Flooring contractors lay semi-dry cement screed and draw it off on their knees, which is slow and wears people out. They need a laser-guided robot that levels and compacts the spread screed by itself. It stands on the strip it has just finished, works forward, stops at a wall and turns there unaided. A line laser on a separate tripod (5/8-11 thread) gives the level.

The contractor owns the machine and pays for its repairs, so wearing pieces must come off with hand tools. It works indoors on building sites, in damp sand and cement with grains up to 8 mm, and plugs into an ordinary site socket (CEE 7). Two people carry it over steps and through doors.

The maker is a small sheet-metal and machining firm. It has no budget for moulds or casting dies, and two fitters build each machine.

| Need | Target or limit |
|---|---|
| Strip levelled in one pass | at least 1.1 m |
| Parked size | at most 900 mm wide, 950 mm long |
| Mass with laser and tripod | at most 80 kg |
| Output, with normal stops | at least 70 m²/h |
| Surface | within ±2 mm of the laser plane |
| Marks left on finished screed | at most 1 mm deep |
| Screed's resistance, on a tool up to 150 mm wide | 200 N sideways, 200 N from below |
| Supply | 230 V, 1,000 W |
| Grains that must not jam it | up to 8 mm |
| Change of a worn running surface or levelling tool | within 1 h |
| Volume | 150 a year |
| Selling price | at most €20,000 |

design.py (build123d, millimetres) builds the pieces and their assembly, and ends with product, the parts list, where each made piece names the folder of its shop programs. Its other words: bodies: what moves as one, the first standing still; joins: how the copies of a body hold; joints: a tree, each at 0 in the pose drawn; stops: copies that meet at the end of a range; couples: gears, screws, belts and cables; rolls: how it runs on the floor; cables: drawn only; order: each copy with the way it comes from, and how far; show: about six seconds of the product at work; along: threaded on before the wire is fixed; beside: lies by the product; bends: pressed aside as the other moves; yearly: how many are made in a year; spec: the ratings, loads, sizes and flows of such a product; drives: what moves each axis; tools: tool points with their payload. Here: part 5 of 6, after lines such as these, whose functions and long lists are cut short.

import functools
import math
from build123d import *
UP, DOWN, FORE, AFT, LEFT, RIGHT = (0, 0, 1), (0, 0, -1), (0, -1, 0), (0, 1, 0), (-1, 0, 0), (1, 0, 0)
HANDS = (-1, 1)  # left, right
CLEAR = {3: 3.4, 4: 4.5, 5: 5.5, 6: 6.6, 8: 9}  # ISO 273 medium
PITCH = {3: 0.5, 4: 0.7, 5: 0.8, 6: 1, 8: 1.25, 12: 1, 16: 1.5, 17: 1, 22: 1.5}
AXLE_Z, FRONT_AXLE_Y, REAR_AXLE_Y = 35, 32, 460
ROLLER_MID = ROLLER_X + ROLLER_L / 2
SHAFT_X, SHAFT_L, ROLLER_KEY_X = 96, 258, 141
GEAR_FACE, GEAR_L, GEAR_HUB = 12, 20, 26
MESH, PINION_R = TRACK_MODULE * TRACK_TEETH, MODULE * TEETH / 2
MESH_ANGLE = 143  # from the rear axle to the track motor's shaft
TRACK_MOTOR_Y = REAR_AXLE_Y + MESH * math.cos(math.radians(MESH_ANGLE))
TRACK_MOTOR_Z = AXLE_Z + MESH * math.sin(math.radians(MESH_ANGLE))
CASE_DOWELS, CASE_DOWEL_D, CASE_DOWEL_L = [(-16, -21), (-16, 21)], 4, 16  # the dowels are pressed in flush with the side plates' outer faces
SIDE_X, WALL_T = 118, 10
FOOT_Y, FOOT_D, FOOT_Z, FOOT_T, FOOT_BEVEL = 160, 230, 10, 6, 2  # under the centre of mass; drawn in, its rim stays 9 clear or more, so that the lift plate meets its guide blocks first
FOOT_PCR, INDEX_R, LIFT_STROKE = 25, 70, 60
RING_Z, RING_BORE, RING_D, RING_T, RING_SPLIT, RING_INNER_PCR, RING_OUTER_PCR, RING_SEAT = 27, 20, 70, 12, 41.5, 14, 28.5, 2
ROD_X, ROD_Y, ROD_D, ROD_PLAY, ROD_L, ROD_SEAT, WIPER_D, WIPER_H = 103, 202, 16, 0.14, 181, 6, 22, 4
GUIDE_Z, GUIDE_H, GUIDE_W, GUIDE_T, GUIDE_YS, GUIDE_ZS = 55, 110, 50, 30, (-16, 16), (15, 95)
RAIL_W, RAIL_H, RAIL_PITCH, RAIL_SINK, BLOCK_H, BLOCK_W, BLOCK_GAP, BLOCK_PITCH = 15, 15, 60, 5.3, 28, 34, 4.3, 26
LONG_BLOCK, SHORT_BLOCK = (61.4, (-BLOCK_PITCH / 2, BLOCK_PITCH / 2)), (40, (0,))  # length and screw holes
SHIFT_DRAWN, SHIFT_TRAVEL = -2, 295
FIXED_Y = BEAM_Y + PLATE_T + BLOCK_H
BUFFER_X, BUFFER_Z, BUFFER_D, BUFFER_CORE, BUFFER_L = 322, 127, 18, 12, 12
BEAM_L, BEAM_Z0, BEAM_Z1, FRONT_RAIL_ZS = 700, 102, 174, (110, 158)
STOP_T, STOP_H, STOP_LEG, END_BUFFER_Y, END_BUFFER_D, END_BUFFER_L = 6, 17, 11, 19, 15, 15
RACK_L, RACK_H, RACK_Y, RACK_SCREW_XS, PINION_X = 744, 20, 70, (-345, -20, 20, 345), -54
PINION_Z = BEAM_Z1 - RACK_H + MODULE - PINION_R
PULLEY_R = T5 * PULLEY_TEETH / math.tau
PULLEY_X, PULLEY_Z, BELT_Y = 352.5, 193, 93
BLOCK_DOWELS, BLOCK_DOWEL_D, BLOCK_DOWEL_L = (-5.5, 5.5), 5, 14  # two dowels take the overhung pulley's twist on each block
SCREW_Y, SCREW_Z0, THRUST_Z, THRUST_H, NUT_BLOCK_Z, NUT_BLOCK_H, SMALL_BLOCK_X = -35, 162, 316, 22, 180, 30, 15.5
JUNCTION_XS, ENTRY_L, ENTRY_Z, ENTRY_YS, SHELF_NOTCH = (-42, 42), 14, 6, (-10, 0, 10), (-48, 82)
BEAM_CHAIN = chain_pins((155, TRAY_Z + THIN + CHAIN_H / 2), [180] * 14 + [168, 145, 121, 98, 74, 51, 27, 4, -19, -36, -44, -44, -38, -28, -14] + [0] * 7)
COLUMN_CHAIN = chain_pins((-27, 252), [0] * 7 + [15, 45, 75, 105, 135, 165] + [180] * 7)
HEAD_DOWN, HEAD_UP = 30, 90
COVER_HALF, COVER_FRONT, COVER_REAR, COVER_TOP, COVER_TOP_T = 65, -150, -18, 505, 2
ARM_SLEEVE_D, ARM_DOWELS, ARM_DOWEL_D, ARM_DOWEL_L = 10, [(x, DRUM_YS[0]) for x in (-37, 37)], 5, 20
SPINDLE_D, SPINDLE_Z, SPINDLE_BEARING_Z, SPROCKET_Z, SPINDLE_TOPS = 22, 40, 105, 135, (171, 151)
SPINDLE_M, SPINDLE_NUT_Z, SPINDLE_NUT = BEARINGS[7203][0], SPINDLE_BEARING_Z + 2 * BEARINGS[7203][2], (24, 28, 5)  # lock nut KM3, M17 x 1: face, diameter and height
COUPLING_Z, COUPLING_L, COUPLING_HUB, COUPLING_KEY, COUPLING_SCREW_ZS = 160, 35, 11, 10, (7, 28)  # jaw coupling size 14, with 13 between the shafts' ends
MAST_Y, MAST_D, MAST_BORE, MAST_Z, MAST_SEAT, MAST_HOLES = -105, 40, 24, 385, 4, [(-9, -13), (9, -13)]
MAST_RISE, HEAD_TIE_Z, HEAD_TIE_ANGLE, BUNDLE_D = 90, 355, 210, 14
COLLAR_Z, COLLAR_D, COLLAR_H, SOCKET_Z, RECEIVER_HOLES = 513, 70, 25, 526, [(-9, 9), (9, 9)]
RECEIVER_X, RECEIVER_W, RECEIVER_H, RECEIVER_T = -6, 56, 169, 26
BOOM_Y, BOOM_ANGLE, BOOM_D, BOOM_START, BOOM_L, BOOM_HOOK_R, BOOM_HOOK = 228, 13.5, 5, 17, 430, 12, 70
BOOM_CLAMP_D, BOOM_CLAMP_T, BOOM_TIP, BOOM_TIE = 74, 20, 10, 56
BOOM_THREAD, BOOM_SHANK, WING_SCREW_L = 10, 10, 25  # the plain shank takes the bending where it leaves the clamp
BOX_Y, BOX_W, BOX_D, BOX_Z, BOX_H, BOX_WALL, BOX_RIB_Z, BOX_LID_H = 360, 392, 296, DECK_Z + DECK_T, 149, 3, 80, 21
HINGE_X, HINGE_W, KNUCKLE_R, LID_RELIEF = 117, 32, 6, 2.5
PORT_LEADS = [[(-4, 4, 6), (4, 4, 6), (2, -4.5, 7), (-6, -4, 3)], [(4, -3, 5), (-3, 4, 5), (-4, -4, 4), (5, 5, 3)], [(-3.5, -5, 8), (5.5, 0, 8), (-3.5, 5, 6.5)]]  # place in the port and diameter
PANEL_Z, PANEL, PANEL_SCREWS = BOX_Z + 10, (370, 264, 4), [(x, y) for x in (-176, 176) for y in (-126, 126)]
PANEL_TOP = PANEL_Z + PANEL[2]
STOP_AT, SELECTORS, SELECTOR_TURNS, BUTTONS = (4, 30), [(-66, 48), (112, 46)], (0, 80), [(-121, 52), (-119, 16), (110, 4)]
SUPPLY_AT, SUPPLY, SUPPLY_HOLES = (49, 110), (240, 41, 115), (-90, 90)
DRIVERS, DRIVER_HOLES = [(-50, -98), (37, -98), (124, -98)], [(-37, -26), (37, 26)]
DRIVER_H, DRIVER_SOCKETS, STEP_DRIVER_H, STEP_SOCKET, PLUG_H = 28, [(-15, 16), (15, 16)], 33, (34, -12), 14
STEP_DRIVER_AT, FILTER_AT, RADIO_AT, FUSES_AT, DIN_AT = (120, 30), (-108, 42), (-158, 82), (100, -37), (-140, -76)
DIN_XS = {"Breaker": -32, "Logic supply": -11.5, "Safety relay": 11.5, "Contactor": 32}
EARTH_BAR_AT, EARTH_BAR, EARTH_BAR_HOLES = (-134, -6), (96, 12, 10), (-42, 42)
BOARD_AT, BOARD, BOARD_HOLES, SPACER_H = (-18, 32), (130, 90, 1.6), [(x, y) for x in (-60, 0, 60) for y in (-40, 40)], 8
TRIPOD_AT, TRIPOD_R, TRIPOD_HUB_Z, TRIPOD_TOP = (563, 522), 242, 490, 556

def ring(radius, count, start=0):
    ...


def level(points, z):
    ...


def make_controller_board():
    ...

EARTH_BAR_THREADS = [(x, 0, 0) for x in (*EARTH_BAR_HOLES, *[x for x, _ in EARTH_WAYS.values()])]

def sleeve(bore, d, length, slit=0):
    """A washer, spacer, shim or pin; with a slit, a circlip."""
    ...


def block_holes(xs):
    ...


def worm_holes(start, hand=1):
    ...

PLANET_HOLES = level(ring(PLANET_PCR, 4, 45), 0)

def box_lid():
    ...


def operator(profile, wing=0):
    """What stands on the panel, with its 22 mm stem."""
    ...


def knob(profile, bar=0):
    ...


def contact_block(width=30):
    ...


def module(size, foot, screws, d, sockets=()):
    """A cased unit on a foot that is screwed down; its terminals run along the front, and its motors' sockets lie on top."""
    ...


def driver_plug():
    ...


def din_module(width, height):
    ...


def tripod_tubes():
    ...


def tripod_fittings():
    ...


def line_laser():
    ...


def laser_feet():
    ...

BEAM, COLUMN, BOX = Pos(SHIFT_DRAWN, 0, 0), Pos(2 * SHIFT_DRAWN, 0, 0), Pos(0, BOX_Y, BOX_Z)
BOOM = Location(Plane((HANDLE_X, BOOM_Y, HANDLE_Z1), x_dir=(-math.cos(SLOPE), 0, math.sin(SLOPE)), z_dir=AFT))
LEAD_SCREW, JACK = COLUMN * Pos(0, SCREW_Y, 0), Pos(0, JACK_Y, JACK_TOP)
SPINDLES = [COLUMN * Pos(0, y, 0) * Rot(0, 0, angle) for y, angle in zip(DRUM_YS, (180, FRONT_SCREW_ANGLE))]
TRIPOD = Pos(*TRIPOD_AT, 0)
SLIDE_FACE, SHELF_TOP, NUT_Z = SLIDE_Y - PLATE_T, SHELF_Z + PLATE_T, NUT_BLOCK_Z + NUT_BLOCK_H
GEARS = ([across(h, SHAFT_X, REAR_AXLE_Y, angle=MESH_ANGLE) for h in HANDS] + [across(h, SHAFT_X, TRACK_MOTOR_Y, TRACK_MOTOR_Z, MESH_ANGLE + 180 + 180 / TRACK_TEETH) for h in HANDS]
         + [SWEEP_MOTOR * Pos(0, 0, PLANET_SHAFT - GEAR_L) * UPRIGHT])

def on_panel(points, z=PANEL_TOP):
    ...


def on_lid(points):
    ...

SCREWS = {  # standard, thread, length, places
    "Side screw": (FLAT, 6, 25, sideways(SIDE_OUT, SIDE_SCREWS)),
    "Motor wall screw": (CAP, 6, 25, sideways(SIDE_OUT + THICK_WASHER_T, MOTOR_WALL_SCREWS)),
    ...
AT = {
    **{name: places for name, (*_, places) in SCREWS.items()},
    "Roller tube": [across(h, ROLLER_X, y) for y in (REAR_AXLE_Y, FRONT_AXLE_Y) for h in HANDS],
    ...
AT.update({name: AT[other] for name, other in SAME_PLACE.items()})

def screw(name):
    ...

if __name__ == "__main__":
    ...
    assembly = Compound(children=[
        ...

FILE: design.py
        on_panel([DIN_AT])[0] * Pos(DIN_XS["Contactor"], 0, 0) * din_module(18, 68),  # Contactor-1
        on_panel([FUSES_AT])[0] * module((60, 44, 30), (76, 44), [(-34, 0), (34, 0)], CLEAR[4]),  # Fuse block-1
        *[at * module((62, 62, DRIVER_H), (84, 62), DRIVER_HOLES, CLEAR[3], DRIVER_SOCKETS) for at in AT["Motor driver"]],  # Motor driver
        *[at * driver_plug() for at in AT["Driver plug"]],  # Driver plug
        on_panel([STEP_DRIVER_AT])[0] * module((96, 75, STEP_DRIVER_H), (118, 75), [(-55, 0), (55, 0)], CLEAR[4], [STEP_SOCKET]),  # Stepper driver-1
        on_panel([STEP_DRIVER_AT])[0] * Pos(*STEP_SOCKET, STEP_DRIVER_H) * driver_plug(),  # Stepper plug-1
        on_panel([RADIO_AT])[0] * module((30, 30, 16), (50, 30), [(-20, 0), (20, 0)], CLEAR[3]),  # Radio-1
        *[at * sleeve(3.2, 6, SPACER_H) for at in AT["Board spacer"]],  # Board spacer
        on_panel([BOARD_AT], PANEL_TOP + SPACER_H)[0] * make_controller_board(),  # Controller board-1
        BOX * Pos(0, 0, BOX_H) * box_lid(),  # Box lid-1
        *[at * sleeve(0, 4, 40) for at in AT["Hinge pin"]],  # Hinge pin
        on_lid([STOP_AT])[0] * operator([(30, 0), (30, 1), (14, 1), (14, 27), (0, 27)]),  # Stop button-1
        on_lid([STOP_AT])[0] * knob([(0, 27), (15, 27), (15, 36), (20, 37), (20, 42), (15, 45), (0, 46)]),  # Stop mushroom-1
        *[at * operator([(17, 0), (17, 12, 1), (0, 12)], 28) for at in AT["Selector"]],  # Selector
        *[at * operator([(14.5, 0), (14.5, 11, 1), (0, 11)]) for at in AT["Button"]],  # Button
        *[at * knob([(0, 11), (12, 11), (12, 14, 1), (0, 14)]) for at in AT["Button"]],  # Button cap
        *[at * contact_block() for at in AT["Contact block"]],  # Contact block
        # line laser
        TRIPOD * tripod_tubes(),  # Tripod tubes-1
        TRIPOD * tripod_fittings(),  # Tripod fittings-1
        TRIPOD * Pos(0, 0, TRIPOD_TOP) * line_laser(),  # Line laser-1
        TRIPOD * Pos(0, 0, TRIPOD_TOP) * laser_feet(),  # Laser feet-1
        # screws
        *[at * screw("Side screw") for at in AT["Side screw"]],  # Side screw
        *[at * screw("Motor wall screw") for at in AT["Motor wall screw"]],  # Motor wall screw
        *[at * screw("Sheet screw") for at in AT["Sheet screw"]],  # Sheet screw
        *[at * screw("Tray screw") for at in AT["Tray screw"]],  # Tray screw
        *[at * screw("Handle screw") for at in AT["Handle screw"]],  # Handle screw
        *[at * screw("Bearer screw") for at in AT["Bearer screw"]],  # Bearer screw
        *[at * screw("Bed screw") for at in AT["Bed screw"]],  # Bed screw
        *[at * screw("Track side screw") for at in AT["Track side screw"]],  # Track side screw
        *[at * screw("Adjuster") for at in AT["Adjuster"]],  # Adjuster
        *[at * screw("Tension screw") for at in AT["Tension screw"]],  # Tension screw
        *[at * screw("Track motor screw") for at in AT["Track motor screw"]],  # Track motor screw
        *[at * screw("Gear set screw") for at in AT["Gear set screw"]],  # Gear set screw
        *[at * screw("Foot screw") for at in AT["Foot screw"]],  # Foot screw
        *[at * screw("Index mark") for at in AT["Index mark"]],  # Index mark
        *[at * screw("Hub screw") for at in AT["Hub screw"]],  # Hub screw
        *[at * screw("Hub set screw") for at in AT["Hub set screw"]],  # Hub set screw
        *[at * screw("Slewing ring screw") for at in AT["Slewing ring screw"]],  # Slewing ring screw
        *[at * screw("Turn motor screw") for at in AT["Turn motor screw"]],  # Turn motor screw
        *[at * screw("Rod screw") for at in AT["Rod screw"]],  # Rod screw
        *[at * screw("Lug screw") for at in AT["Lug screw"]],  # Lug screw
        *[at * screw("Jack bolt") for at in AT["Jack bolt"]],  # Jack bolt
        *[at * screw("Sweep motor screw") for at in AT["Sweep motor screw"]],  # Sweep motor screw
        *[at * screw("Fixed plate screw") for at in AT["Fixed plate screw"]],  # Fixed plate screw
        *[at * screw("Rear rail screw") for at in AT["Rear rail screw"]],  # Rear rail screw
        *[at * screw("Buffer screw") for at in AT["Buffer screw"]],  # Buffer screw
        *[at * screw("Anchor screw") for at in AT["Anchor screw"]],  # Anchor screw
        *[at * screw("Lower clamp screw") for at in AT["Lower clamp screw"]],  # Lower clamp screw
        *[at * screw("Beam block screw") for at in AT["Beam block screw"]],  # Beam block screw
        *[at * screw("Stop bar screw") for at in AT["Stop bar screw"]],  # Stop bar screw
        *[at * screw("Front rail screw") for at in AT["Front rail screw"]],  # Front rail screw
        *[at * screw("Top plate screw") for at in AT["Top plate screw"]],  # Top plate screw
        *[at * screw("Cam screw") for at in AT["Cam screw"]],  # Cam screw
        *[at * screw("Post screw") for at in AT["Post screw"]],  # Post screw
        *[at * screw("Trough screw") for at in AT["Trough screw"]],  # Trough screw
        *[at * screw("Pulley block screw") for at in AT["Pulley block screw"]],  # Pulley block screw
        *[at * screw("Pulley bolt") for at in AT["Pulley bolt"]],  # Pulley bolt
        *[at * screw("Bumper screw") for at in AT["Bumper screw"]],  # Bumper screw
        *[at * screw("Carriage block screw") for at in AT["Carriage block screw"]],  # Carriage block screw
        *[at * screw("Belt arm screw") for at in AT["Belt arm screw"]],  # Belt arm screw
        *[at * screw("Upper clamp screw") for at in AT["Upper clamp screw"]],  # Upper clamp screw
        *[at * screw("Lift rail screw") for at in AT["Lift rail screw"]],  # Lift rail screw
        *[at * screw("Head stop") for at in AT["Head stop"]],  # Head stop
        *[at * screw("Thrust block screw") for at in AT["Thrust block screw"]],  # Thrust block screw
        *[at * screw("Screw coupling set screw") for at in AT["Screw coupling set screw"]],  # Screw coupling set screw
        *[at * screw("Shelf screw") for at in AT["Shelf screw"]],  # Shelf screw
        *[at * screw("Stepper screw") for at in AT["Stepper screw"]],  # Stepper screw
        *[at * screw("Junction box screw") for at in AT["Junction box screw"]],  # Junction box screw
        *[at * screw("Clip bolt") for at in AT["Clip bolt"]],  # Clip bolt
        *[at * screw("Hanger screw") for at in AT["Hanger screw"]],  # Hanger screw
        *[at * screw("Chain end screw") for at in AT["Chain end screw"]],  # Chain end screw
        *[at * screw("Chain foot screw") for at in AT["Chain foot screw"]],  # Chain foot screw
        *[at * screw("Dog screw") for at in AT["Dog screw"]],  # Dog screw
        *[at * screw("Head block screw") for at in AT["Head block screw"]],  # Head block screw
        *[at * screw("Nut block screw") for at in AT["Nut block screw"]],  # Nut block screw
        *[at * screw("Lead nut screw") for at in AT["Lead nut screw"]],  # Lead nut screw
        *[at * screw("Floor screw") for at in AT["Floor screw"]],  # Floor screw
        *[at * screw("Drum motor screw") for at in AT["Drum motor screw"]],  # Drum motor screw
        *[at * screw("Drum coupling set screw") for at in AT["Drum coupling set screw"]],  # Drum coupling set screw
        *[at * screw("Shaker screw") for at in AT["Shaker screw"]],  # Shaker screw
        *[at * screw("Arm bolt") for at in AT["Arm bolt"]],  # Arm bolt
        *[at * screw("Cartridge screw") for at in AT["Cartridge screw"]],  # Cartridge screw
        *[at * screw("Rear drum screw") for at in AT["Rear drum screw"]],  # Rear drum screw
        *[at * screw("Front drum screw") for at in AT["Front drum screw"]],  # Front drum screw
        *[at * screw("Arm lid screw") for at in AT["Arm lid screw"]],  # Arm lid screw
        *[at * screw("Whisker switch screw") for at in AT["Whisker switch screw"]],  # Whisker switch screw
        *[at * screw("Cover screw") for at in AT["Cover screw"]],  # Cover screw
        *[at * screw("Limit switch screw") for at in AT["Limit switch screw"]],  # Limit switch screw
        *[at * screw("Earth stud") for at in AT["Earth stud"]],  # Earth stud
        *[at * screw("Bush screw") for at in AT["Bush screw"]],  # Bush screw
        *[at * screw("Mast clamp screw") for at in AT["Mast clamp screw"]],  # Mast clamp screw
        *[at * screw("Collar screw") for at in AT["Collar screw"]],  # Collar screw
        *[at * screw("Receiver screw") for at in AT["Receiver screw"]],  # Receiver screw
        *[at * screw("Box screw") for at in AT["Box screw"]],  # Box screw
        *[at * screw("Panel screw") for at in AT["Panel screw"]],  # Panel screw
        *[at * screw("Supply screw") for at in AT["Supply screw"]],  # Supply screw
        *[at * screw("Driver screw") for at in AT["Driver screw"]],  # Driver screw
        *[at * screw("Board screw") for at in AT["Board screw"]],  # Board screw
        *[at * screw("Module screw") for at in AT["Module screw"]],  # Module screw
        *[at * screw("Earth screw") for at in AT["Earth screw"]],  # Earth screw
        *[at * screw("Chassis earth screw") for at in AT["Chassis earth screw"]],  # Chassis earth screw
        *[at * screw("Latch screw") for at in AT["Latch screw"]],  # Latch screw
    ])


def every(*names):
    return [f"{name}-{k + 1}" for name in names for k in range(len(AT.get(name, [0])))]


def nth(k, *names):
    return [f"{name}-{k}" for name in names]


def half(hand, *names):
    """The left or rear copies (-1), or the right or front ones (1)."""
    return [copy for name in names for k, copy in enumerate(every(name)) if (2 * k >= len(AT[name])) == (hand > 0)]


def made(material, finish, *names):
    return {name: {"folder": name.lower().replace(" ", "_"), "material": material, "finish": finish} for name in names}


def bought(what, finish, grams, **more):
    return {"bought": what, "finish": finish, "grams": grams, **more}


def tapped(m, points, way, depth, male=False):
    return [{"male": male, "d": m, "pitch": PITCH[m], "from": list(p), "to": list(Vector(p) + Vector(way) * depth)} for p in points]


def put(copies, way=UP, travel=40):
    return {"put": [c if c[0] == "@" or c[-1].isdigit() else f"{c}-1" for c in ([copies] if isinstance(copies, str) else copies)], "from": list(way), "travel": travel}


def in_place(copies, how):
    return {"put": copies, "in_place": how}


def group(name, *steps):
    return {"group": name, "steps": list(steps)}


def axially(name, copies=None, travel=None):
    """Steps that bring copies in along their own axes."""
    ways = {}
    for copy, at in zip(every(name), AT[name]):
        if copies is None or copy in copies:
            ways.setdefault(tuple(round(v, 5) + 0 for v in at.z_axis.direction), []).append(copy)
    return [put(some, way, travel or SCREWS[name][2] + 2) for way, some in ways.items()]


def screw_in(*names, hand=0):
    return [step for name in names for step in axially(name, half(hand, name) if hand else None)]


def bearing(name, k):
    return nth(k, name, f"{name} inner")


def gear_on(k, way):
    """Key, gear and set screw go onto a shaft."""
    return [put(nth(k, "Gear key"), GEARS[k - 1].x_axis.direction, 6), put(every("Gear", "Pinion")[k - 1], way, GEAR_L + 1), *axially("Gear set screw", nth(k, "Gear set screw"))]


SIDES = {-1: "left", 1: "right"}
DRUMS = {-1: "rear", 1: "front"}


def track_steps(hand):
    k, out, inward, name = (hand + 3) // 2, (hand, 0, 0), (-hand, 0, 0), SIDES[hand]
    near, far, motor = 2 * k - 1, 2 * k, f"{name.title()} track motor"
    return [
        put(bearing("Rear bearing", near), out, 12), put(nth(k, "Drive shaft"), out, 40), *gear_on(k, inward),
        group(f"{name} drive", put([motor, f"{motor} shaft"]), *gear_on(k + 2, out), put(nth(k, "Gear case"), out, 30)),
        {"put": [f"@{name} drive"], "path": [[-hand * 30, 0, 0], [0, 0, 220]]}, *screw_in("Track motor screw", hand=hand),
        put(half(hand, "Bearer"), out, 20), *screw_in("Bearer screw", hand=hand), put(nth(k, "Slider bed"), DOWN, 20), *screw_in("Bed screw", hand=hand),
        put(nth(near, "Roller spacer"), out, 230), put(nth(k, "Roller key"), GEARS[k - 1].x_axis.direction, 8),
        group(f"{name} drive roller", put(nth(k, "Roller tube")), put(nth(near, "Drive plug"), inward, 25), put(nth(far, "Drive plug"), out, 25)),
        put(f"@{name} drive roller", out, 230), put(nth(far, "Roller spacer"), out, 15), put(nth(k, "Front axle"), out, 20),
        group(f"{name} idler roller", put(nth(k + 2, "Roller tube")), put(nth(near, "Idler plug"), inward, 25), put(nth(far, "Idler plug"), out, 25),
              put(bearing("Front bearing", near), inward, 12), put(nth(k, "Spacer tube"), out, 210), put(bearing("Front bearing", far), out, 12)),
        put(f"@{name} idler roller", out, 230), put(nth(k, "Axle spacer"), out, 10),
        group(f"{name} adjuster", put(nth(k, "Adjuster")), put(nth(k, "Adjuster nut"), FORE, 22)), put(f"@{name} adjuster", AFT, 16),
        in_place(nth(k, "Track belt"), "wound"),  # the endless belt is slid on from the side while the front axle is set back
        group(f"{name} track side", put(nth(k, "Track side")), put(bearing("Rear bearing", far), inward, 12)),
        put(f"@{name} track side", out, 15), *screw_in("Track side screw", hand=hand),
    ]


def spindle_steps(hand):
    k, name = (hand + 3) // 2, DRUMS[hand]
    return [
        group(f"{name} spindle", put(nth(k, "Cartridge")), put(bearing("Spindle bearing", 2 * k), DOWN, 35), put(bearing("Spindle bearing", 2 * k - 1), DOWN, 25),
              put(nth(k, "Bore circlip"), DOWN, 15), put(nth(k, "Spindle seal"), DOWN, 10), put(f"{name.title()} spindle", DOWN, 70), put(nth(k, "Spindle nut"), UP, 50),
              put(nth(k, "Sprocket key"), SPINDLES[k - 1].x_axis.direction, 6)),
        put(f"@{name} spindle", DOWN, 60), *screw_in("Cartridge screw", hand=hand),
    ]


ORDER = [
    group("sweep drive", put("Motor wall"), put(["Sweep motor", "Sweep motor shaft"], AFT, 35), *screw_in("Sweep motor screw"), *gear_on(5, FORE), put("Belt anchor", UP, 10), *screw_in("Anchor screw")),
    *[group(f"guide {k}", put(nth(k, "Guide block")), put(nth(k, "Rod wiper"), DOWN, 6)) for k in (1, 2)],
    *[group(f"{name} side", put(f"{name.title()} side"), put(half(hand, "Case dowel"), (-hand, 0, 0), WALL_T + 2)) for hand, name in SIDES.items()],
    put("Front wall"), put("@left side", LEFT), put("@sweep drive", UP, 140), put("@right side", RIGHT), put("@guide 1", UP, 200), put("@guide 2", UP, 200), put("Cross bar", UP, 50), *screw_in("Side screw"),
    *axially("Motor wall washer", travel=5), *screw_in("Motor wall screw"), *axially("Chassis earth washer", travel=5), *axially("Earth lug", every("Earth lug")[:2], 5), *screw_in("Chassis earth screw"),
    group("handle", put("Handle"), put("Handle foot-1", RIGHT, 6), put("Handle foot-2", LEFT, 6)), put("@handle", UP, 60), *axially("Handle washer", travel=5), *screw_in("Handle screw"),
    group("tensioner", put("Tension tube"), *axially("Axle plug", travel=35),
          *[step for k in (1, 2) for step in (group(f"tension screw {k}", put(nth(k, "Tension screw")), put(nth(k, "Tension nut"), AFT, 52)), put(f"@tension screw {k}", FORE, 50))]),
    put("@tensioner", FORE, 60),
    *track_steps(-1), *track_steps(1),
    # lift and turn unit
    group("turntable", put("Lift plate"), put("Jack lug", UP, 10), *screw_in("Lug screw"), put(["Jack", "Jack rod"], UP, 30), put("Jack bolt-2", LEFT, 32), put("Jack nut-2", RIGHT, 12),
          {"put": ["Turn motor-1", "Turn motor shaft-1"], "path": [[0, 0, 30], [0, -200, 0]]}, *screw_in("Turn motor screw"), in_place(["Turn motor tie-1"], "tied"),
          put(every("Guide rod"), UP, 10), *screw_in("Rod screw"),
          put("Hub key", RIGHT, 6), put(["Slewing ring", "Slewing ring inner"], DOWN, 25), *screw_in("Slewing ring screw"),
          put("Foot hub", DOWN, 25), *screw_in("Hub screw"), *axially("Hub set screw", travel=30),
          group("index sensor", put("Index sensor"), put("Index sensor nut-1", DOWN, 35)), put("@index sensor", UP, 30), put("Index sensor nut-2", DOWN, 20),
          group("foot", put("Foot"), *screw_in("Index mark")), put("@foot", DOWN, 10), *screw_in("Foot screw")),
    put("@turntable", DOWN, 240), {"put": ["Jack bolt-1"], "path": [[0, -32, 0], [0, 0, 40]]}, {"put": ["Jack nut-1"], "path": [[0, 12, 0], [0, 0, 40]]},
    group("tray", put("Tray"), put(["Tray grommet", "Chain guide"], UP, 10), put("Chain foot", UP, 10), *screw_in("Chain foot screw"), *axially("Chain foot nut", travel=8)),
    put("@tray", UP, 10), *screw_in("Tray screw"), put("Pan", DOWN, 200), put("Deck", UP, 35), *screw_in("Sheet screw"),
    # beam
    put("Fixed plate", FORE, 20), *screw_in("Fixed plate screw"), put(every("Rear rail"), FORE, 20), *screw_in("Rear rail screw"), *[put(nth(k, "Buffer", "Buffer core"), FORE, 20) for k in (1, 2)],
    *screw_in("Buffer screw"),
    put(every("Beam block")[::2], LEFT, 380), put(every("Beam block")[1::2], RIGHT, 380),
    group("stop bar", put("Stop bar"), put("Stop stem", AFT, 10)),
    group("beam", put("Beam plate"), put("@stop bar", AFT, 10), *screw_in("Stop bar screw"), put("Left end buffer", LEFT, 12), put("Right end buffer", RIGHT, 6)),
    put("@beam", FORE, 30), *screw_in("Beam block screw"),
    put(every("Front rail"), FORE, 20), *screw_in("Front rail screw"), put("Rack", UP, 20),

    group("top plate", put("Top plate"), put(every("Block dowel"), UP, 10), put(every("Chain post"), UP, 10), *screw_in("Post screw")), put("@top plate", UP, 20),
    *[step for copy in every("Top plate screw") for step in axially("Top plate screw", [copy])],
    put(every("End cam", "Middle cam", "Pulley block"), UP, 10), *screw_in("Cam screw", "Pulley block screw"),
    put(["Idler hub-1", "Left idler pulley"], AFT, 20), put(["Idler hub-2", "Right idler pulley"], AFT, 20), *screw_in("Pulley bolt"),
    in_place(["Sweep belt-1"], "wound"),  # the endless belt is laid over the pulleys with their eccentrics turned inward
    put("Lower clamp", UP, 10), *screw_in("Lower clamp screw"), put("Left bumper", LEFT, 20), put("Right bumper", RIGHT, 20), *axially("Bumper washer", travel=14), *axially("Bumper screw", travel=22),
    # carriage
    put(every("Carriage block")[::2], LEFT, 360), put(every("Carriage block")[1::2], RIGHT, 360),
    group("carriage", put("Carriage plate"), put("Belt arm", AFT, 10), *screw_in("Belt arm screw"), put(every("Lift rail"), FORE, 20), *screw_in("Lift rail screw"),
          *[step for k in (1, 2, 3) for step in (group(f"sensor {k}", put(nth(k, "Sweep sensor")), put(nth(k, "Sensor nut"), DOWN, 35)), put(f"@sensor {k}", UP, 30))],
          put(half(1, "Sensor nut"), DOWN, 20)),
    put("@carriage", FORE, 130), *screw_in("Carriage block screw"), {"put": ["Upper clamp-1"], "path": [[0, 0, -4], [0, 40, 0]]}, *screw_in("Upper clamp screw"),
    *[step for hand, name in DRUMS.items() for step in (group(f"{name} trough", put(f"{name.title()} trough"), put(half(hand, "Bracket stud"), DOWN, 10)), put(f"@{name} trough", UP, 20))],
    *screw_in("Trough screw"), *[in_place(every(name, f"{name} bracket"), "opened") for name in ("Beam chain", "Column chain")], put(half(-1, "Bracket nut"), UP, 60), put(half(1, "Bracket nut"), UP, 8),
    put(every("Head block")[::2], DOWN, 90), put(every("Head block")[1::2], UP, 140), *screw_in("Head stop"),
    group("height screw", put("Thrust block"), put(bearing("Thrust bearing", 1), DOWN, 10), put("Thrust spacer", UP, 20), put(bearing("Thrust bearing", 2), UP, 10), put("Lead screw", DOWN, 55),
          put("Thrust shim", UP, 30), put("Thrust nut", UP, 30), put("Screw coupling", UP, 20), put("Lead nut", DOWN, 60), put("Nut block", DOWN, 55), *screw_in("Lead nut screw")),
    put("@height screw", FORE, 40), *screw_in("Thrust block screw"),
    group("shelf", put("Shelf"), put(every("Junction box", "Socket plug"), UP, 10), put("Cable clip", UP, 10), put("Clip washer", UP, 10), put("Chain hanger", AFT, 10), put("Chain end", FORE, 10),
          *screw_in("Junction box screw", "Clip bolt", "Hanger screw", "Chain end screw"), *axially("Chain end nut", travel=8)),
    put("@shelf", UP, 10), *screw_in("Shelf screw"), put(["Stepper", "Stepper shaft"], UP, 25), *screw_in("Stepper screw", "Screw coupling set screw"),
    # head
    put("Slide plate", FORE, 20), *screw_in("Head block screw", "Nut block screw"), put("Shaker", FORE, 20), *screw_in("Shaker screw"),
    group("drum motor", put(["Drum motor", "Drum motor shaft"]), put("Coupling key-2", LEFT, 6)),
    group("drum drive", put("Floor plate"), put(every("Arm dowel"), DOWN, 10), put("Lantern", UP, 10), put("@drum motor", UP, 35), *screw_in("Drum motor screw"), put("Drum coupling", DOWN, 45)),
    put("@drum drive", FORE, 110), *screw_in("Floor screw"), in_place(["Head tie-1"], "tied"),
    group("arm", put("Arm"), put(every("Arm sleeve"), UP, 42), *spindle_steps(-1), *spindle_steps(1),
          put(every("Drum sprocket"), UP, 45), put(every("Sprocket circlip"), UP, 30), in_place(["Drum chain-1"], "wound"), put("Lid cord", UP, 5),
          group("arm lid", put("Arm lid"), put(["Whisker switch", "Whisker", "Whisker boot", "Whisker lid screw", "Whisker gland"], UP, 10), *screw_in("Whisker switch screw"),
                *axially("Whisker switch nut", travel=8)),
          put("@arm lid", UP, 25), *screw_in("Arm lid screw"), put("Coupling key-1", LEFT, 6)),
    put("@arm", DOWN, 25), put(every("Arm washer"), DOWN, 10), *screw_in("Arm bolt"), *axially("Drum coupling set screw", travel=30), put("Rear drum", DOWN, 55), put("Drum washer", LEFT, 10),
    *screw_in("Rear drum screw"),
    group("front drum", put("Front drum"), put("Drum sleeve", DOWN, 72)), put("@front drum", DOWN, 50), *screw_in("Front drum screw"),
    put("Limit dog-1", LEFT, 10), put("Limit dog-2", RIGHT, 10), *screw_in("Dog screw"),
    group("mast clamp", put("Mast bush"), *screw_in("Mast clamp screw")),
    group("cover", put("Cover"), put("Cover top", UP, 10), put("Cover grommet", FORE, 10),
          put(nth(1, "Limit switch", "Limit lever"), RIGHT, 10), put(nth(2, "Limit switch", "Limit lever"), LEFT, 10), *axially("Nut strip", travel=8), *axially("Limit switch washer", travel=5),
          *screw_in("Limit switch screw"), put("Stud washer", DOWN, 5), put("Stud lug", DOWN, 5), *screw_in("Earth stud"), put("Earth nut-1", UP, 14), put("Earth nut-2", UP, 14),
          put("@mast clamp", DOWN, 15), *screw_in("Bush screw")),
    {"put": ["@cover"], "path": [[0, 0, 45], [0, -140, 0]]}, *screw_in("Cover screw"),
    group("receiver", put("Collar"), put(every("Receiver", "Receiver back", "Receiver keypad", "Receiver window", "Receiver lens", "Receiver vial"), UP, 10), *screw_in("Receiver screw"),
          put("Mast", DOWN, 10), *screw_in("Collar screw"), put(["Collar socket", "Receiver plug"], RIGHT, 12)),
    put("@receiver", UP, 135),
    # control box
    group("box", put("Control box"), put("Mains gland", RIGHT, 12), put("Gland nut", LEFT, 10)),
    put("@box", UP, 20), *screw_in("Box screw"), put(["Left port seal", "Middle port seal", "Right port seal"], UP, 10),
    group("panel", put("Panel"), put(every("Panel grommet"), UP, 10), put("Earth bar", UP, 10), put(every("Earth lug")[2:], UP, 5), *axially("Earth washer", travel=5), *screw_in("Earth screw"),
          put(every("Supply", "Mains filter", "DIN rail", "Fuse block", "Radio", "Board spacer"), UP, 10), put("Controller board", UP, 10),
          *[put([f"Motor driver-{k}", f"Driver plug-{2 * k - 1}", f"Driver plug-{2 * k}"], UP, 10) for k in (1, 2, 3)], put(["Stepper driver", "Stepper plug"], UP, 10),
          *screw_in("Supply screw", "Driver screw", "Module screw", "Board screw"), *[put(name, UP, 10) for name in DIN_XS]),
    put("@panel", UP, 165), *screw_in("Panel screw"), put("Filter fan", AFT, 50), put("Outlet filter", RIGHT, 22),
    put(["Isolator", "Isolator knob"], LEFT, 20), {"put": ["Isolator contacts-1"], "path": [[16, 0, 0], [0, 0, 130]]},
    group("lid", put("Box lid"), put(["Stop button", "Stop mushroom"], UP, 20), put(every("Selector"), UP, 20), *[put(nth(k, "Button", "Button cap"), UP, 20) for k in (1, 2, 3)],
          put(every("Contact block"), DOWN, 20)),
    put("@lid", UP, 45), *axially("Hinge pin", travel=100), *screw_in("Latch screw"),
    put("Boom clamp", BOOM.x_axis.direction, 60), put("Boom screw", -BOOM.y_axis.direction, WING_SCREW_L), put("Boom", BOOM.x_axis.direction, 20), put("Mains plug", FORE, 30),
    in_place(every("Boom tie", "Handle tie"), "tied"),
    put(["Tripod tubes", "Tripod fittings"], UP, 30), put(["Line laser", "Laser feet"], UP, 30),
]

ALUMINIUM, STAINLESS, ACETAL = "aluminium 6061-T6", "stainless steel 304", "acetal (POM)"
WORM_MOTOR = "worm gear motor 24 V 50 W, 100:1, with Hall encoder"
TURN_DRIVE = "worm gear motor 24 V 20 W, 1000:1, with Hall encoder"
SWEEP_DRIVE = "planetary gear motor 24 V 120 W, 28:1, with encoder and power-off brake"
DRUM_DRIVE = "planetary gear motor 24 V 150 W, 22.5:1"
JACK_UNIT = "linear actuator 24 V 1500 N, 10 mm/s, stroke 60, self-locking, with end switches and position potentiometer"
STEP_MOTOR = "stepper motor NEMA 23, 1.9 N m, 2.8 A"
SCREW_UNIT = "lead screw Tr12 x 3 with bronze flange nut"
RING_UNIT = "crossed roller bearing 20 x 70 x 12, sealed"
FLANGED_BEARING = "flanged ball bearing F608-2RS, 8 x 22 x 7"
SPINDLE_BEARING = "angular contact ball bearing 7203 B-2RS, 17 x 40 x 12, matched for light preload back to back"
IDLER_UNIT = "tension pulley T5, 25 teeth, on ball bearings and an eccentric hub"
WHISKER_UNIT = "limit switch with spring feeler, 24 V"
LIMIT_UNIT = "microswitch V3 with lever, 24 V, sealed"
BUFFER_UNIT = "rubber buffer 18 x 12 on a steel sleeve"
RECEIVER_UNIT = "laser receiver 5 V, with cable output"
JUNCTION_UNIT = "distribution box IP67 with a cable entry for three leads, ten M12 sockets and their keyed plugs, 24 V 12 A"
DRIVER_UNIT = "dual DC motor driver 24 V, 2 x 15 A, with enable, PWM and direction for each motor, current limit and keyed plugs"
STEP_DRIVER_UNIT = "stepper driver 24 V 4.2 A, with keyed plug"
BEAM_CHAIN_UNIT = f"drag chain 18 x 49, pitch 22, {len(BEAM_CHAIN) - 1} links, bending both ways, with end bracket"
COLUMN_CHAIN_UNIT = f"drag chain 18 x 49, pitch 22, {len(COLUMN_CHAIN) - 1} links, self-supporting, radius 42, with end bracket"
SENSOR = {"threads": tapped(12, [(0, 0, 0)], UP, 58, True)}
STEM = {"threads": tapped(22, [(0, 0, 0)], DOWN, 16, True)}
STEM_NUT = {"threads": tapped(22, [(0, 0, 0)], DOWN, 15)}
PIECES = {
    **made(ALUMINIUM, "aluminium", "Left side", "Right side", "Front wall", "Motor wall", "Cross bar", "Roller tube", "Drive plug", "Idler plug", "Axle plug", "Bearer", "Lift plate", "Jack lug",
           "Foot hub", "Foot", "Fixed plate", "Beam plate", "Top plate", "End cam", "Middle cam", "Pulley block", "Belt anchor", "Lower clamp", "Upper clamp", "Carriage plate", "Belt arm", "Shelf",
           "Thrust block", "Nut block", "Slide plate", "Floor plate", "Lantern", "Cartridge", "Mast", "Spacer tube", "Chain guide", "Chain post", "Gear case"),
    **made(ALUMINIUM, "black anodised aluminium", "Mast bush"),
    **made("aluminium 5052-H32", "aluminium", "Pan", "Panel", "Chain hanger", "Limit dog", "Rear trough", "Front trough"),
    **made(STAINLESS, "stainless steel", "Deck", "Tray", "Cover", "Cover top", "Arm lid", "Drum sleeve", "Tension tube", "Boom", "Nut strip"),
    **made("stainless steel 303", "stainless steel", "Drive shaft", "Front axle", "Guide rod", "Rear spindle", "Front spindle"),
    **made("steel C45", "blackened steel", "Gear", "Pinion", "Rack"),
    **made("mild steel S235", "blackened steel", "Stop bar", "Stop stem"),
    **made("mild steel S235", "#d8100c paint", "Handle", "Handle foot"),
    **made(ACETAL, "white plastic", "Track side", "Arm", "Guide block"),
    **made(ACETAL, "black plastic", "Collar", "Boom clamp"),
    **made("PA6", "#e9ddb4 plastic", "Rear drum", "Front drum"),
    **made("HDPE", "white plastic", "Slider bed"),
    **made("FR4", "green plastic", "Controller board"),
    **{name: {"bought": f"{standard} M{m}x{length}", "finish": "zinc steel"} for name, (standard, m, length, _) in SCREWS.items()},
    "Front rail screw": {"bought": "ISO4762 M4x16", "finish": "blackened steel"},
    # every ball bearing is the sealed kind, 2RS, greased for life
    **{name: {"bought": "BEARING 6002"} for part in ("Rear", "Front") for name in (f"{part} bearing", f"{part} bearing inner")},
    "Spindle bearing": bought(SPINDLE_BEARING, "steel", 44), "Spindle bearing inner": bought(SPINDLE_BEARING, "steel", 21),
    "Thrust bearing": bought(FLANGED_BEARING, "steel", 10), "Thrust bearing inner": bought(FLANGED_BEARING, "steel", 3),
    "Tension screw": bought("socket head cap screw DIN 912 M8 x 55, threaded to the head", "zinc steel", 25, threads=tapped(8, [(0, 0, 0)], DOWN, 55, True)),
    "Drum washer": {"bought": "ISO7089 M8"}, "Bumper washer": {"bought": "ISO7089 M3"},
    "Arm washer": bought("large washer ISO 7093 M6", "zinc steel", 2.8), "Limit switch washer": bought("large washer ISO 7093 M3", "zinc steel", 0.3),
    "Motor wall washer": bought("thick washer DIN 7349 M6", "zinc steel", 4.6),
    **{name: bought("serrated washer DIN 6798 A M5", "stainless steel", 0.3) for name in ("Chassis earth washer", "Earth washer")},
    "Stud washer": bought("serrated washer DIN 6798 A M4", "stainless steel", 0.2), "Handle washer": bought("serrated washer DIN 6798 A M6", "stainless steel", 0.4),
    "Earth lug": bought("crimp ring terminal M5, tinned copper", "nickel", 1.5), "Stud lug": bought("crimp ring terminal M4, tinned copper", "nickel", 1.2),
    "Earth bar": bought("earth bar 12 x 10, tinned brass, with seven M5 holes", "nickel", 86, threads=tapped(5, EARTH_BAR_THREADS, UP, EARTH_BAR[2])),
    "Boom screw": bought("wing screw DIN 316 M6 x 25", "black paint", 14, threads=tapped(6, [(0, 0, 0)], DOWN, WING_SCREW_L, True)),
    "Case dowel": {"bought": f"ISO2338 {CASE_DOWEL_D}x{CASE_DOWEL_L}"}, "Arm dowel": {"bought": f"ISO2338 {ARM_DOWEL_D}x{ARM_DOWEL_L}"},
    "Block dowel": {"bought": f"ISO2338 {BLOCK_DOWEL_D}x{BLOCK_DOWEL_L}"},
    "Arm sleeve": bought("compression limiter 6.6 x 10 x 39", "zinc steel", 13),
    "Bracket stud": {"bought": "STUD M3x8"}, "Bracket nut": {"bought": "ISO4032 M3"},
    "Adjuster nut": {"bought": "ISO4032 M5"}, "Tension nut": {"bought": "ISO4035 M8"}, "Chain foot nut": {"bought": "ISO4032 M3"},
    "Chain end nut": {"bought": "ISO4032 M4"}, "Whisker switch nut": {"bought": "ISO4032 M4"},
    "Jack nut": {"bought": "ISO7040 M6"}, "Thrust nut": {"bought": "ISO7040 M8"}, "Earth nut": {"bought": "ISO4032 M4"},
    "Sensor nut": {"bought": "ISO4035 M12x1"}, "Index sensor nut": {"bought": "ISO4035 M12x1"}, "Clip washer": {"bought": "ISO7089 M6"},
    "Hinge pin": bought("grooved pin ISO 8740 4 x 40", "stainless steel", 4),
    "Roller key": bought("parallel key DIN 6885 A 5 x 5 x 18", "steel", 3), "Gear key": bought("parallel key DIN 6885 A 4 x 4 x 16", "steel", 2),
    "Hub key": bought("parallel key DIN 6885 A 4 x 4 x 16", "steel", 2), "Sprocket key": bought("parallel key DIN 6885 A 4 x 4 x 12", "steel", 1.5),
    "Coupling key": bought("parallel key DIN 6885 A 4 x 4 x 10", "steel", 1.2),
    **{name: bought("spacer ring 15 x 20 x 3", "stainless steel", 3) for name in ("Axle spacer", "Roller spacer")}, "Thrust spacer": bought("spacer sleeve 8.2 x 12 x 8", "steel", 4),
    "Thrust shim": bought("shim ring DIN 988 8 x 12 x 1", "steel", 0.5),
    "Bore circlip": bought("bore circlip DIN 472 40 x 1.75", "blackened steel", 5, material="spring steel", flexible=True),
    "Spindle nut": bought("lock nut KM3, DIN 981, M17 x 1", "steel", 13, threads=tapped(SPINDLE_M, [(0, 0, 0)], UP, SPINDLE_NUT[2])),
    "Sprocket circlip": bought("shaft circlip DIN 471 12 x 1", "blackened steel", 0.5, material="spring steel", flexible=True),
    "Spindle seal": bought("lip seal 22 x 40 x 7, NBR", "black rubber", 11, material="rubber NBR"),
    "Lid cord": bought("closed-cell CR sponge cord 2 x 2, 455 long", "black rubber", 1, material="foam"),
    "Rod wiper": bought("rod wiper 16 x 22 x 4, NBR, metal cased", "black rubber", 2, material="rubber NBR"),
    "Track belt": bought("endless PVC conveyor belt 230 x 1057, with V-guide", "#0b4a33 plastic", 900, material="rubber"),
    "Sweep belt": bought("timing belt 16 T5-1535, polyurethane with steel cords, wound endless without a joint", "white plastic", 59, material="TPU"),
    "Drum chain": bought("roller chain ISO 606 06B-1, 42 links with connecting link", "steel", 165),
    "Left track motor": bought(f"left-hand {WORM_MOTOR}", "dark grey paint", 1450, threads=tapped(5, worm_holes(MESH_ANGLE, -1), DOWN, 13)),
    "Left track motor shaft": bought(f"left-hand {WORM_MOTOR}", "steel", 30),
    "Right track motor": bought(f"right-hand {WORM_MOTOR}", "dark grey paint", 1450, threads=tapped(5, worm_holes(MESH_ANGLE), DOWN, 13)),
    "Right track motor shaft": bought(f"right-hand {WORM_MOTOR}", "steel", 30),
    "Turn motor": bought(TURN_DRIVE, "dark grey paint", 1300, threads=tapped(5, worm_holes(30), DOWN, 13)), "Turn motor shaft": bought(TURN_DRIVE, "steel", 38),
    "Sweep motor": bought(SWEEP_DRIVE, "black paint", 2500, threads=tapped(5, PLANET_HOLES, DOWN, 12)), "Sweep motor shaft": bought(SWEEP_DRIVE, "steel", 38),
    "Drum motor": bought(DRUM_DRIVE, "black paint", 2100, threads=tapped(5, PLANET_HOLES, DOWN, 12)), "Drum motor shaft": bought(DRUM_DRIVE, "steel", 38),
    "Jack": bought(JACK_UNIT, "aluminium", 750), "Jack rod": bought(JACK_UNIT, "aluminium", 100),
    "Stepper": bought(STEP_MOTOR, "black paint", 1050), "Stepper shaft": bought(STEP_MOTOR, "steel", 15),
    "Shaker": bought("vibration motor 24 V 8 W, 3000 rpm, enclosed", "steel", 130),
    "Lead screw": bought(SCREW_UNIT, "steel", 130, material="steel C45", threads=tapped(8, [(0, 0, THRUST_Z + THRUST_H)], UP, 10, True)),
    "Lead nut": bought(SCREW_UNIT, "brass", 70, material="phosphor bronze"),
    "Screw coupling": bought("jaw coupling 25 x 30, bores 6 and 8", "aluminium", 30, threads=tapped(4, [(3, 0, 6), (4, 0, 24)], RIGHT, 8.5)),
    "Drum coupling": bought("jaw coupling 30 x 35, steel hubs, bores 12 with keyways, spider 98 Shore A", "steel", 130, threads=tapped(4, [(7.8, 0, z) for z in COUPLING_SCREW_ZS], RIGHT, 7.2)),
    "Slewing ring": bought(RING_UNIT, "steel", 205), "Slewing ring inner": bought(RING_UNIT, "steel", 85, threads=tapped(3, level(ring(RING_INNER_PCR, 6, 30), 0), UP, RING_T)),
    "Rear rail": bought("profile rail size 15, 750 long", "steel", 1090), "Front rail": bought("profile rail size 15, 700 long", "steel", 1015),
    "Lift rail": bought("profile rail size 15, 260 long", "steel", 375),
    "Beam block": bought("rail block size 15, with wipers", "steel", 180, threads=tapped(4, block_holes(LONG_BLOCK[1]), DOWN, 5.5)),
    **{name: bought(f"short rail block size 15, with wipers, {preload} preload", "steel", 100, threads=tapped(4, block_holes(SHORT_BLOCK[1]), DOWN, 5.5))
       for name, preload in (("Carriage block", "light"), ("Head block", "medium"))},
    "Left idler pulley": bought(IDLER_UNIT, "aluminium", 40), "Right idler pulley": bought(IDLER_UNIT, "black paint", 40), "Idler hub": bought(IDLER_UNIT, "steel", 55),
    "Drum sprocket": bought("sprocket 06B-1, 14 teeth, bore 12 with keyway", "steel", 72),
    "Buffer": bought(BUFFER_UNIT, "black rubber", 2, material="rubber"), "Buffer core": bought(BUFFER_UNIT, "zinc steel", 8),
    "Left end buffer": bought("cellular polyurethane buffer 15 x 15 with M4 stud", "black rubber", 4, material="rubber", threads=tapped(4, [(0, 0, 0)], DOWN, STOP_T + 4, True)),
    "Right end buffer": bought("cellular polyurethane buffer 15 x 15, tapped M4", "black rubber", 4, material="rubber", threads=tapped(4, [(0, 0, 0)], UP, 5)),
    "Left bumper": bought("rubber hose 15 x 8, 150 long, left", "#e8321a plastic", 22, material="rubber"),
    "Right bumper": bought("rubber hose 15 x 8, 150 long, right", "#e8321a plastic", 22, material="rubber"),
    "Beam chain": bought(BEAM_CHAIN_UNIT, "black plastic", 315, material="PA6"), "Beam chain bracket": bought(BEAM_CHAIN_UNIT, "black plastic", 4, material="PA6"),
    "Column chain": bought(COLUMN_CHAIN_UNIT, "black plastic", 175, material="PA6"), "Column chain bracket": bought(COLUMN_CHAIN_UNIT, "black plastic", 4, material="PA6"),
    "Chain foot": bought("fixed end bracket for the drag chain, with glide shoe", "black plastic", 10, material="PA6"), "Chain end": bought("moving end bracket for the drag chain", "black plastic", 12, material="PA6"),
    "Sweep sensor": bought("inductive sensor M12, 24 V PNP, 4 mm on all metals, with plug", "nickel", 35, **SENSOR),
    "Index sensor": bought("inductive sensor M12, 24 V PNP, 4 mm, flush, with plug", "nickel", 35, **SENSOR),
    "Limit switch": bought(LIMIT_UNIT, "black plastic", 7), "Limit lever": bought(LIMIT_UNIT, "stainless steel", 0.4, material="stainless spring steel 301", flexible=True),
    "Whisker switch": bought(WHISKER_UNIT, "#1c3a96 plastic", 70), "Whisker": bought(WHISKER_UNIT, "steel", 5), "Whisker gland": bought(WHISKER_UNIT, "white plastic", 6),
    "Whisker boot": bought(WHISKER_UNIT, "#5a3424 plastic", 3), "Whisker lid screw": bought(WHISKER_UNIT, "zinc steel", 0.3),
    "Cover grommet": bought("stepped grommet for a 20 hole", "white plastic", 4, material="rubber"),
    "Tray grommet": bought("grommet for a 28 hole in 1.5 sheet", "black rubber", 4, material="rubber"),
    "Panel grommet": bought("grommet for a 28 hole in 4 plate", "black rubber", 5, material="rubber"),
    **{f"{name} port seal": bought(f"split sealing grommet for a 28 hole, {len(leads)} leads", "black rubber", 7, material="rubber") for name, leads in zip(("Left", "Middle", "Right"), PORT_LEADS)},
    "Filter fan": bought("filter fan 24 V 3 W, 25 m3/h, IP54, for a 92 x 92 cut-out", "light grey plastic", 190, material="ABS V0"),
    "Outlet filter": bought("outlet filter IP54, for a 92 x 92 cut-out", "light grey plastic", 65, material="ABS V0"),
    "Gland nut": bought("gland lock nut M16 x 1.5", "black plastic", 1, threads=tapped(16, [(0, 0, 0)], UP, 5)),
    "Junction box": bought(JUNCTION_UNIT, "black plastic", 220, threads=tapped(4, [(x, 0, 0) for x in JUNCTION_XS], UP, 10)), "Socket plug": bought(JUNCTION_UNIT, "black plastic", 10),
    "Cable clip": bought("P-clip 10, M6", "zinc steel", 7),
    "Receiver": bought(RECEIVER_UNIT, "#f0281a plastic", 150, threads=tapped(3, [(x - RECEIVER_X, y, 0) for x, y in RECEIVER_HOLES], UP, 10)),
    "Receiver back": bought(RECEIVER_UNIT, "dark grey plastic", 60), "Receiver keypad": bought(RECEIVER_UNIT, "dark grey plastic", 4), "Receiver window": bought(RECEIVER_UNIT, "#38080a plastic", 0.6),
    "Receiver vial": bought(RECEIVER_UNIT, "#c4d84a plastic", 0.3), "Receiver lens": bought(RECEIVER_UNIT, "#38080a plastic", 0.5),
    "Collar socket": bought("sensor connector, four poles, panel socket and angled plug", "nickel", 15, threads=tapped(12, [(0, 0, 0)], DOWN, 8, True)),
    "Receiver plug": bought("sensor connector, four poles, panel socket and angled plug", "#b4bcc8 plastic", 10),
    "Mains plug": bought("plug CEE 7/7, angled, 250 V 16 A", "black plastic", 60),
    "Boom tie": bought("cable tie 3.6 x 100", "black plastic", 1, material="PA6", flexible=True), "Handle tie": bought("cable tie 3.6 x 200", "black plastic", 1, material="PA6", flexible=True),
    **{name: bought("double-loop cable tie 3.6 x 300", "black plastic", 1, material="PA6", flexible=True) for name in ("Head tie", "Turn motor tie")},
    # the lid, the gland, the vents and each switch come with a gasket of their own, which is not drawn
    "Control box": bought("enclosure 400 x 300 x 170, IP65", "#e2e2de plastic", 1500, material="ABS V0",
                          threads=tapped(4, level(PANEL_SCREWS, PANEL_Z - BOX_Z), DOWN, 8.5) + tapped(4, [(h * HINGE_X, BOX_D / 2, BOX_H - 12) for h in HANDS], FORE, 10)),
    "Box lid": bought("hinged lid for the enclosure 400 x 300", "#e2e2de plastic", 520, material="ABS V0"),
    "Mains gland": bought("cable gland M16 with strain relief", "black plastic", 8, threads=tapped(16, [(0, 0, 0)], DOWN, 9, True)),
    "Isolator": bought("isolator switch operator 48 x 48", "#f2c200 plastic", 30, **STEM), "Isolator knob": bought("isolator switch operator 48 x 48", "#e01e14 plastic", 12),
    "Isolator contacts": bought("isolator switch block, 2 poles, 230 V 20 A", "dark grey plastic", 70, **STEM_NUT),
    "Stop button": bought("emergency stop button 40, turn to release", "#f2d400 plastic", 30, **STEM), "Stop mushroom": bought("emergency stop button 40, turn to release", "#e8321e plastic", 12),
    "Selector": bought("selector switch 22 mm, three positions, closing one contact at each end", "black plastic", 25, **STEM),
    "Button": bought("push button 22 mm", "chrome", 25, **STEM), "Button cap": bought("push button 22 mm", "#3fa070 plastic", 2),
    "Contact block": bought("contact block, two channels, 24 V 6 A", "dark grey plastic", 30, **STEM_NUT),
    "Supply": bought("power supply 100-240 V to 24 V 1000 W, 94% efficient, enclosed, with fan", "aluminium", 1740, threads=tapped(4, [(x, 0, 0) for x in SUPPLY_HOLES], UP, 7)),
    "Mains filter": bought("mains filter 250 V 16 A", "steel", 130), "DIN rail": bought("DIN rail 35 x 7.5", "zinc steel", 28),
    "Breaker": bought("residual-current circuit breaker 230 V 16 A, 30 mA", "light grey plastic", 130),
    "Logic supply": bought("DIN rail power supply 100-240 V to 24 V 24 W, short-circuit proof", "light grey plastic", 150),
    "Fuse block": bought("fuse block 32 V, five blade fuses of 15, 10, 25, 5 and 3 A", "black plastic", 70),
    "Safety relay": bought("safety relay 24 V, two channels", "yellow plastic", 190), "Contactor": bought("contactor 24 V, 2 x 25 A", "light grey plastic", 130),
    "Motor driver": bought(DRIVER_UNIT, "black paint", 110), "Driver plug": bought(DRIVER_UNIT, "green plastic", 6),
    "Stepper driver": bought(STEP_DRIVER_UNIT, "black paint", 230), "Stepper plug": bought(STEP_DRIVER_UNIT, "green plastic", 6),
    "Radio": bought("radio receiver module 433 MHz, 5 V", "black plastic", 20),
    "Board spacer": bought("spacer sleeve 3.2 x 6 x 8", "white plastic", 1, material="PA6"),
    "Tripod tubes": bought("tripod 5/8-11 with lifting column", "aluminium", 600), "Tripod fittings": bought("tripod 5/8-11 with lifting column", "black plastic", 600, threads=tapped(16, [(0, 0, TRIPOD_TOP)], UP, 8, True)),
    "Line laser": bought("self-levelling line laser, battery fed", "dark grey plastic", 1200, threads=tapped(16, [(0, 0, 0)], UP, 10)), "Laser feet": bought("self-levelling line laser, battery fed", "aluminium", 40),
}
PIECES["Boom"]["threads"] = tapped(BOOM_D, [(BOOM_START, 0, 0)], RIGHT, BOOM_THREAD, True)
PIECES["Boom clamp"]["threads"] = tapped(BOOM_D, [(BOOM_CLAMP_D / 2 - BOOM_SHANK, 0, 0)], LEFT, BOOM_THREAD + 0.5) + tapped(6, [(0, -BOOM_CLAMP_D / 2, 0)], AFT, 21)
for name in DRUMS.values():
    PIECES[f"{name.title()} spindle"]["threads"] = tapped(SPINDLE_M, [(0, 0, SPINDLE_NUT_Z)], UP, SPROCKET_Z - SPINDLE_NUT_Z, True)

GEAR_SET, LASER = ("Gear", "Gear key", "Gear set screw"), ("Tripod tubes", "Tripod fittings", "Line laser", "Laser feet")
# The machine stands on its tracks, with the foot 10 above the floor; to turn, it jacks itself up on the foot, with the beam centred. The foot is taken as the body that stands still
BODIES, JOINS, JOINTS, COUPLES, DRIVES = {"foot": every("Foot", "Foot screw", "Index mark", "Foot hub", "Hub screw", "Hub set screw", "Hub key", "Slewing ring inner", "Turn motor shaft", *LASER)}, [], [], [], []


def joint(name, kind, parent, body, copies, at, axis, **more):
    BODIES[body] = copies
    JOINTS.append({"name": name, "type": kind, "on": parent, "moves": body, "at": list(at), "axis": list(axis), **more})


def drive(name, motor, moving, rated, peak, speed, brake=False):
    DRIVES.append({"joint": name, "by": every(motor, moving), "rated": rated, "peak": peak, "speed": speed, "brake": brake})


def join(how, firsts, seconds):
    JOINS.extend([a, b, how] for a, b in zip(firsts, seconds * (len(firsts) // len(seconds))))


joint("body turn", "hinge", "foot", "lift plate", every("Lift plate", "Guide rod", "Rod screw", "Jack lug", "Lug screw", "Jack rod", "Index sensor", "Index sensor nut", "Turn motor", "Turn motor screw",
      "Turn motor tie", "Slewing ring", "Slewing ring screw") + nth(2, "Jack bolt", "Jack nut"), (0, FOOT_Y, RING_Z), UP, range=[-180, 180])
joint("body lift", "slide", "lift plate", "chassis", [], (0, ROD_Y, GUIDE_Z), UP, range=[0, LIFT_STROKE])
for hand, name in SIDES.items():
    k, motor = (hand + 3) // 2, f"{name.title()} track motor"
    joint(f"{name} track", "hinge", "chassis", f"{name} drive roller", nth(k, "Roller tube", "Drive shaft", "Roller key", *GEAR_SET) + half(hand, "Drive plug", "Roller spacer", "Rear bearing inner"),
          (hand * ROLLER_MID, REAR_AXLE_Y, AXLE_Z), RIGHT)
    joint(f"{name} idler", "hinge", "chassis", f"{name} idler roller", nth(k + 2, "Roller tube") + half(hand, "Idler plug", "Front bearing"), (hand * ROLLER_MID, FRONT_AXLE_Y, AXLE_Z), RIGHT)
    joint(f"{name} motor", "hinge", "chassis", f"{name} motor shaft", nth(k + 2, *GEAR_SET) + every(f"{motor} shaft"), (hand * SHAFT_X, TRACK_MOTOR_Y, TRACK_MOTOR_Z), RIGHT)
    COUPLES += [{"follows": f"{name} motor", "drive": f"{name} track", "ratio": -1, "between": [f"Gear-{k + 2}", f"Gear-{k}"]},
                {"follows": f"{name} idler", "drive": f"{name} track", "between": [f"Roller tube-{k + 2}", f"Roller tube-{k}"], "belt": f"Track belt-{k}"}]
    drive(f"{name} track", motor, f"{motor} shaft", 7, 14, 180)
    join("press", half(hand, "Case dowel"), every(f"{name.title()} side"))
    join("press", half(hand, "Drive plug"), nth(k, "Roller tube"))
    join("press", half(hand, "Idler plug"), nth(k + 2, "Roller tube"))
    join("press", nth(2 * k - 1, "Rear bearing inner"), nth(k, "Drive shaft"))
    join("glue", nth(2 * k, "Rear bearing inner"), nth(k, "Drive shaft"))  # medium-strength anaerobic retaining compound, with activator for the stainless shaft
    join("press", half(hand, "Rear bearing"), [f"{name.title()} side-1", f"Track side-{k}"])
SHIFT_RANGE = [-SHIFT_TRAVEL - SHIFT_DRAWN, SHIFT_TRAVEL - SHIFT_DRAWN]
joint("beam shift", "slide", "chassis", "beam", every("Beam plate", "Beam block", "Beam block screw", "Stop bar", "Stop stem", "Stop bar screw", "Front rail", "Front rail screw", "Top plate", "Top plate screw", "Rack",
      "End cam", "Middle cam", "Cam screw", "Pulley block", "Pulley block screw", "Block dowel", "Idler hub", "Pulley bolt", "Sweep belt", "Left bumper", "Right bumper", "Bumper screw", "Bumper washer",
      "Left end buffer", "Right end buffer", "Chain post", "Post screw", "Rear trough", "Front trough", "Trough screw", "Bracket stud", "Bracket nut", "Beam chain", "Column chain",
      "Beam chain bracket", "Column chain bracket"), (0, FIXED_Y - RAIL_H / 2, BUFFER_Z), RIGHT, range=SHIFT_RANGE)
joint("pinion", "hinge", "chassis", "pinion", nth(5, *GEAR_SET[1:]) + every("Pinion", "Sweep motor shaft"), (PINION_X, RACK_Y, PINION_Z), AFT)
for hand, name in SIDES.items():
    joint(f"{name} pulley", "hinge", "beam", f"{name} pulley", every(f"{name.title()} idler pulley"), (SHIFT_DRAWN + hand * PULLEY_X, BELT_Y, PULLEY_Z), AFT)
joint("column sweep", "slide", "beam", "carriage", every("Carriage plate", "Carriage block", "Carriage block screw", "Belt arm", "Belt arm screw", "Upper clamp screw", "Sweep sensor", "Sensor nut",
      "Lift rail", "Lift rail screw", "Thrust block", "Thrust block screw", "Thrust bearing", "Shelf", "Shelf screw", "Stepper", "Stepper screw", "Junction box", "Junction box screw", "Socket plug",
      "Cable clip", "Clip washer", "Clip bolt", "Chain hanger", "Hanger screw", "Limit dog", "Dog screw", "Upper clamp", "Head stop", "Chain end", "Chain end screw", "Chain end nut"),
      (0, RAIL_H / 2, sum(FRONT_RAIL_ZS) / 2), RIGHT, range=SHIFT_RANGE)
joint("head height", "slide", "carriage", "head", every(
    "Slide plate", "Head block", "Head block screw", "Nut block", "Nut block screw", "Lead nut", "Lead nut screw", "Floor plate", "Floor screw", "Lantern", "Drum motor", "Drum motor screw", "Shaker",
    "Shaker screw", "Arm", "Arm bolt", "Arm washer", "Cartridge", "Cartridge screw", "Spindle bearing", "Bore circlip", "Spindle seal", "Drum chain", "Lid cord", "Arm lid", "Arm lid screw", "Whisker switch", "Whisker",
    "Whisker gland", "Whisker switch screw", "Cover", "Cover screw", "Cover grommet", "Limit switch", "Limit lever", "Limit switch screw", "Limit switch washer", "Nut strip", "Earth stud",
    "Stud washer", "Stud lug", "Earth nut", "Mast bush", "Bush screw", "Mast clamp screw", "Whisker switch nut", "Head tie", "Arm sleeve", "Arm dowel", "Whisker boot", "Whisker lid screw", "Cover top"),
    (2 * SHIFT_DRAWN, SCREW_Y, NUT_Z), UP, range=[-HEAD_DOWN, HEAD_UP])
joint("mast height", "slide", "head", "mast", every("Mast", "Collar", "Collar screw", "Collar socket", "Receiver plug", "Receiver", "Receiver back", "Receiver keypad", "Receiver window", "Receiver lens", "Receiver vial",
      "Receiver screw"), (2 * SHIFT_DRAWN, MAST_Y, COVER_TOP), UP, range=[0, MAST_RISE], holds_by=["Mast bush-1", "Mast-1"], comes_out=True)
joint("height screw", "hinge", "carriage", "height screw", every("Lead screw", "Thrust bearing inner", "Thrust spacer", "Thrust shim", "Thrust nut", "Screw coupling", "Screw coupling set screw", "Stepper shaft"),
      LEAD_SCREW.position, UP)
for hand, name in DRUMS.items():
    spindle_parts = every(f"{name.title()} spindle", f"{name.title()} drum", f"{name.title()} drum screw") + half(hand, "Spindle bearing inner", "Spindle nut", "Drum sprocket", "Sprocket key", "Sprocket circlip")
    spindle_parts += every("Drum coupling", "Coupling key", "Drum coupling set screw", "Drum motor shaft", "Drum washer") if hand < 0 else ["Drum sleeve-1"]
    joint(f"{name} drum", "hinge", "head", f"{name} drum", spindle_parts, SPINDLES[hand > 0].position, UP)
    join("press", half(hand, "Spindle bearing inner"), every(f"{name.title()} spindle"))
    join("press", half(hand, "Spindle bearing", "Spindle seal"), half(hand, "Cartridge"))
BODIES["chassis"] = [copy for copy in every(*PIECES) if not any(copy in copies for copies in BODIES.values())]
COUPLES += [
    {"follows": "pinion", "drive": "beam shift", "ratio": math.degrees(1 / PINION_R), "between": ["Pinion-1", "Rack-1"]},
    # the belt's lower run is clamped to the chassis and its upper run to the carriage, so the carriage goes twice as far as the beam; the belt is drawn fixed to the beam
    {"follows": "column sweep", "drive": "beam shift", "ratio": 1, "between": ["Upper clamp-1", "Lower clamp-1"], "belt": "Sweep belt-1"},
    {"follows": "left pulley", "drive": "beam shift", "ratio": math.degrees(1 / PULLEY_R), "between": ["Left idler pulley-1", "Lower clamp-1"], "belt": "Sweep belt-1"},
    {"follows": "right pulley", "drive": "left pulley", "between": ["Right idler pulley-1", "Left idler pulley-1"], "belt": "Sweep belt-1"},
    {"follows": "height screw", "drive": "head height", "ratio": -120, "between": ["Lead screw-1", "Lead nut-1"], "unit": True},
    {"follows": "front drum", "drive": "rear drum", "between": ["Drum sprocket-2", "Drum sprocket-1"], "belt": "Drum chain-1"},
]
drive("body lift", "Jack", "Jack rod", 1500, 1800, 10)
drive("body turn", "Turn motor", "Turn motor shaft", 15, 25, 18)
drive("beam shift", "Sweep motor", "Sweep motor shaft", 450, 600, 200, brake=True)
drive("head height", "Stepper", "Stepper shaft", 400, 900, 15)
drive("rear drum", "Drum motor", "Drum motor shaft", 9, 13.5, 800)
join("weld", every("Handle foot"), ["Handle-1"])
join("weld", ["Cover top-1"], ["Cover-1"])
join("weld", ["Stop stem-1"], ["Stop bar-1"])
join("press", every("Rod wiper"), every("Guide block"))
join("press", every("Arm sleeve"), ["Arm-1"])
join("press", every("Arm dowel"), ["Floor plate-1"])
join("press", every("Block dowel"), ["Top plate-1"])
join("press", half(-1, "Bracket stud"), ["Rear trough-1"])
join("press", half(1, "Bracket stud"), ["Front trough-1"])
join("press", every("Front bearing"), every("Idler plug"))
join("press", every("Thrust bearing"), ["Thrust block-1"])
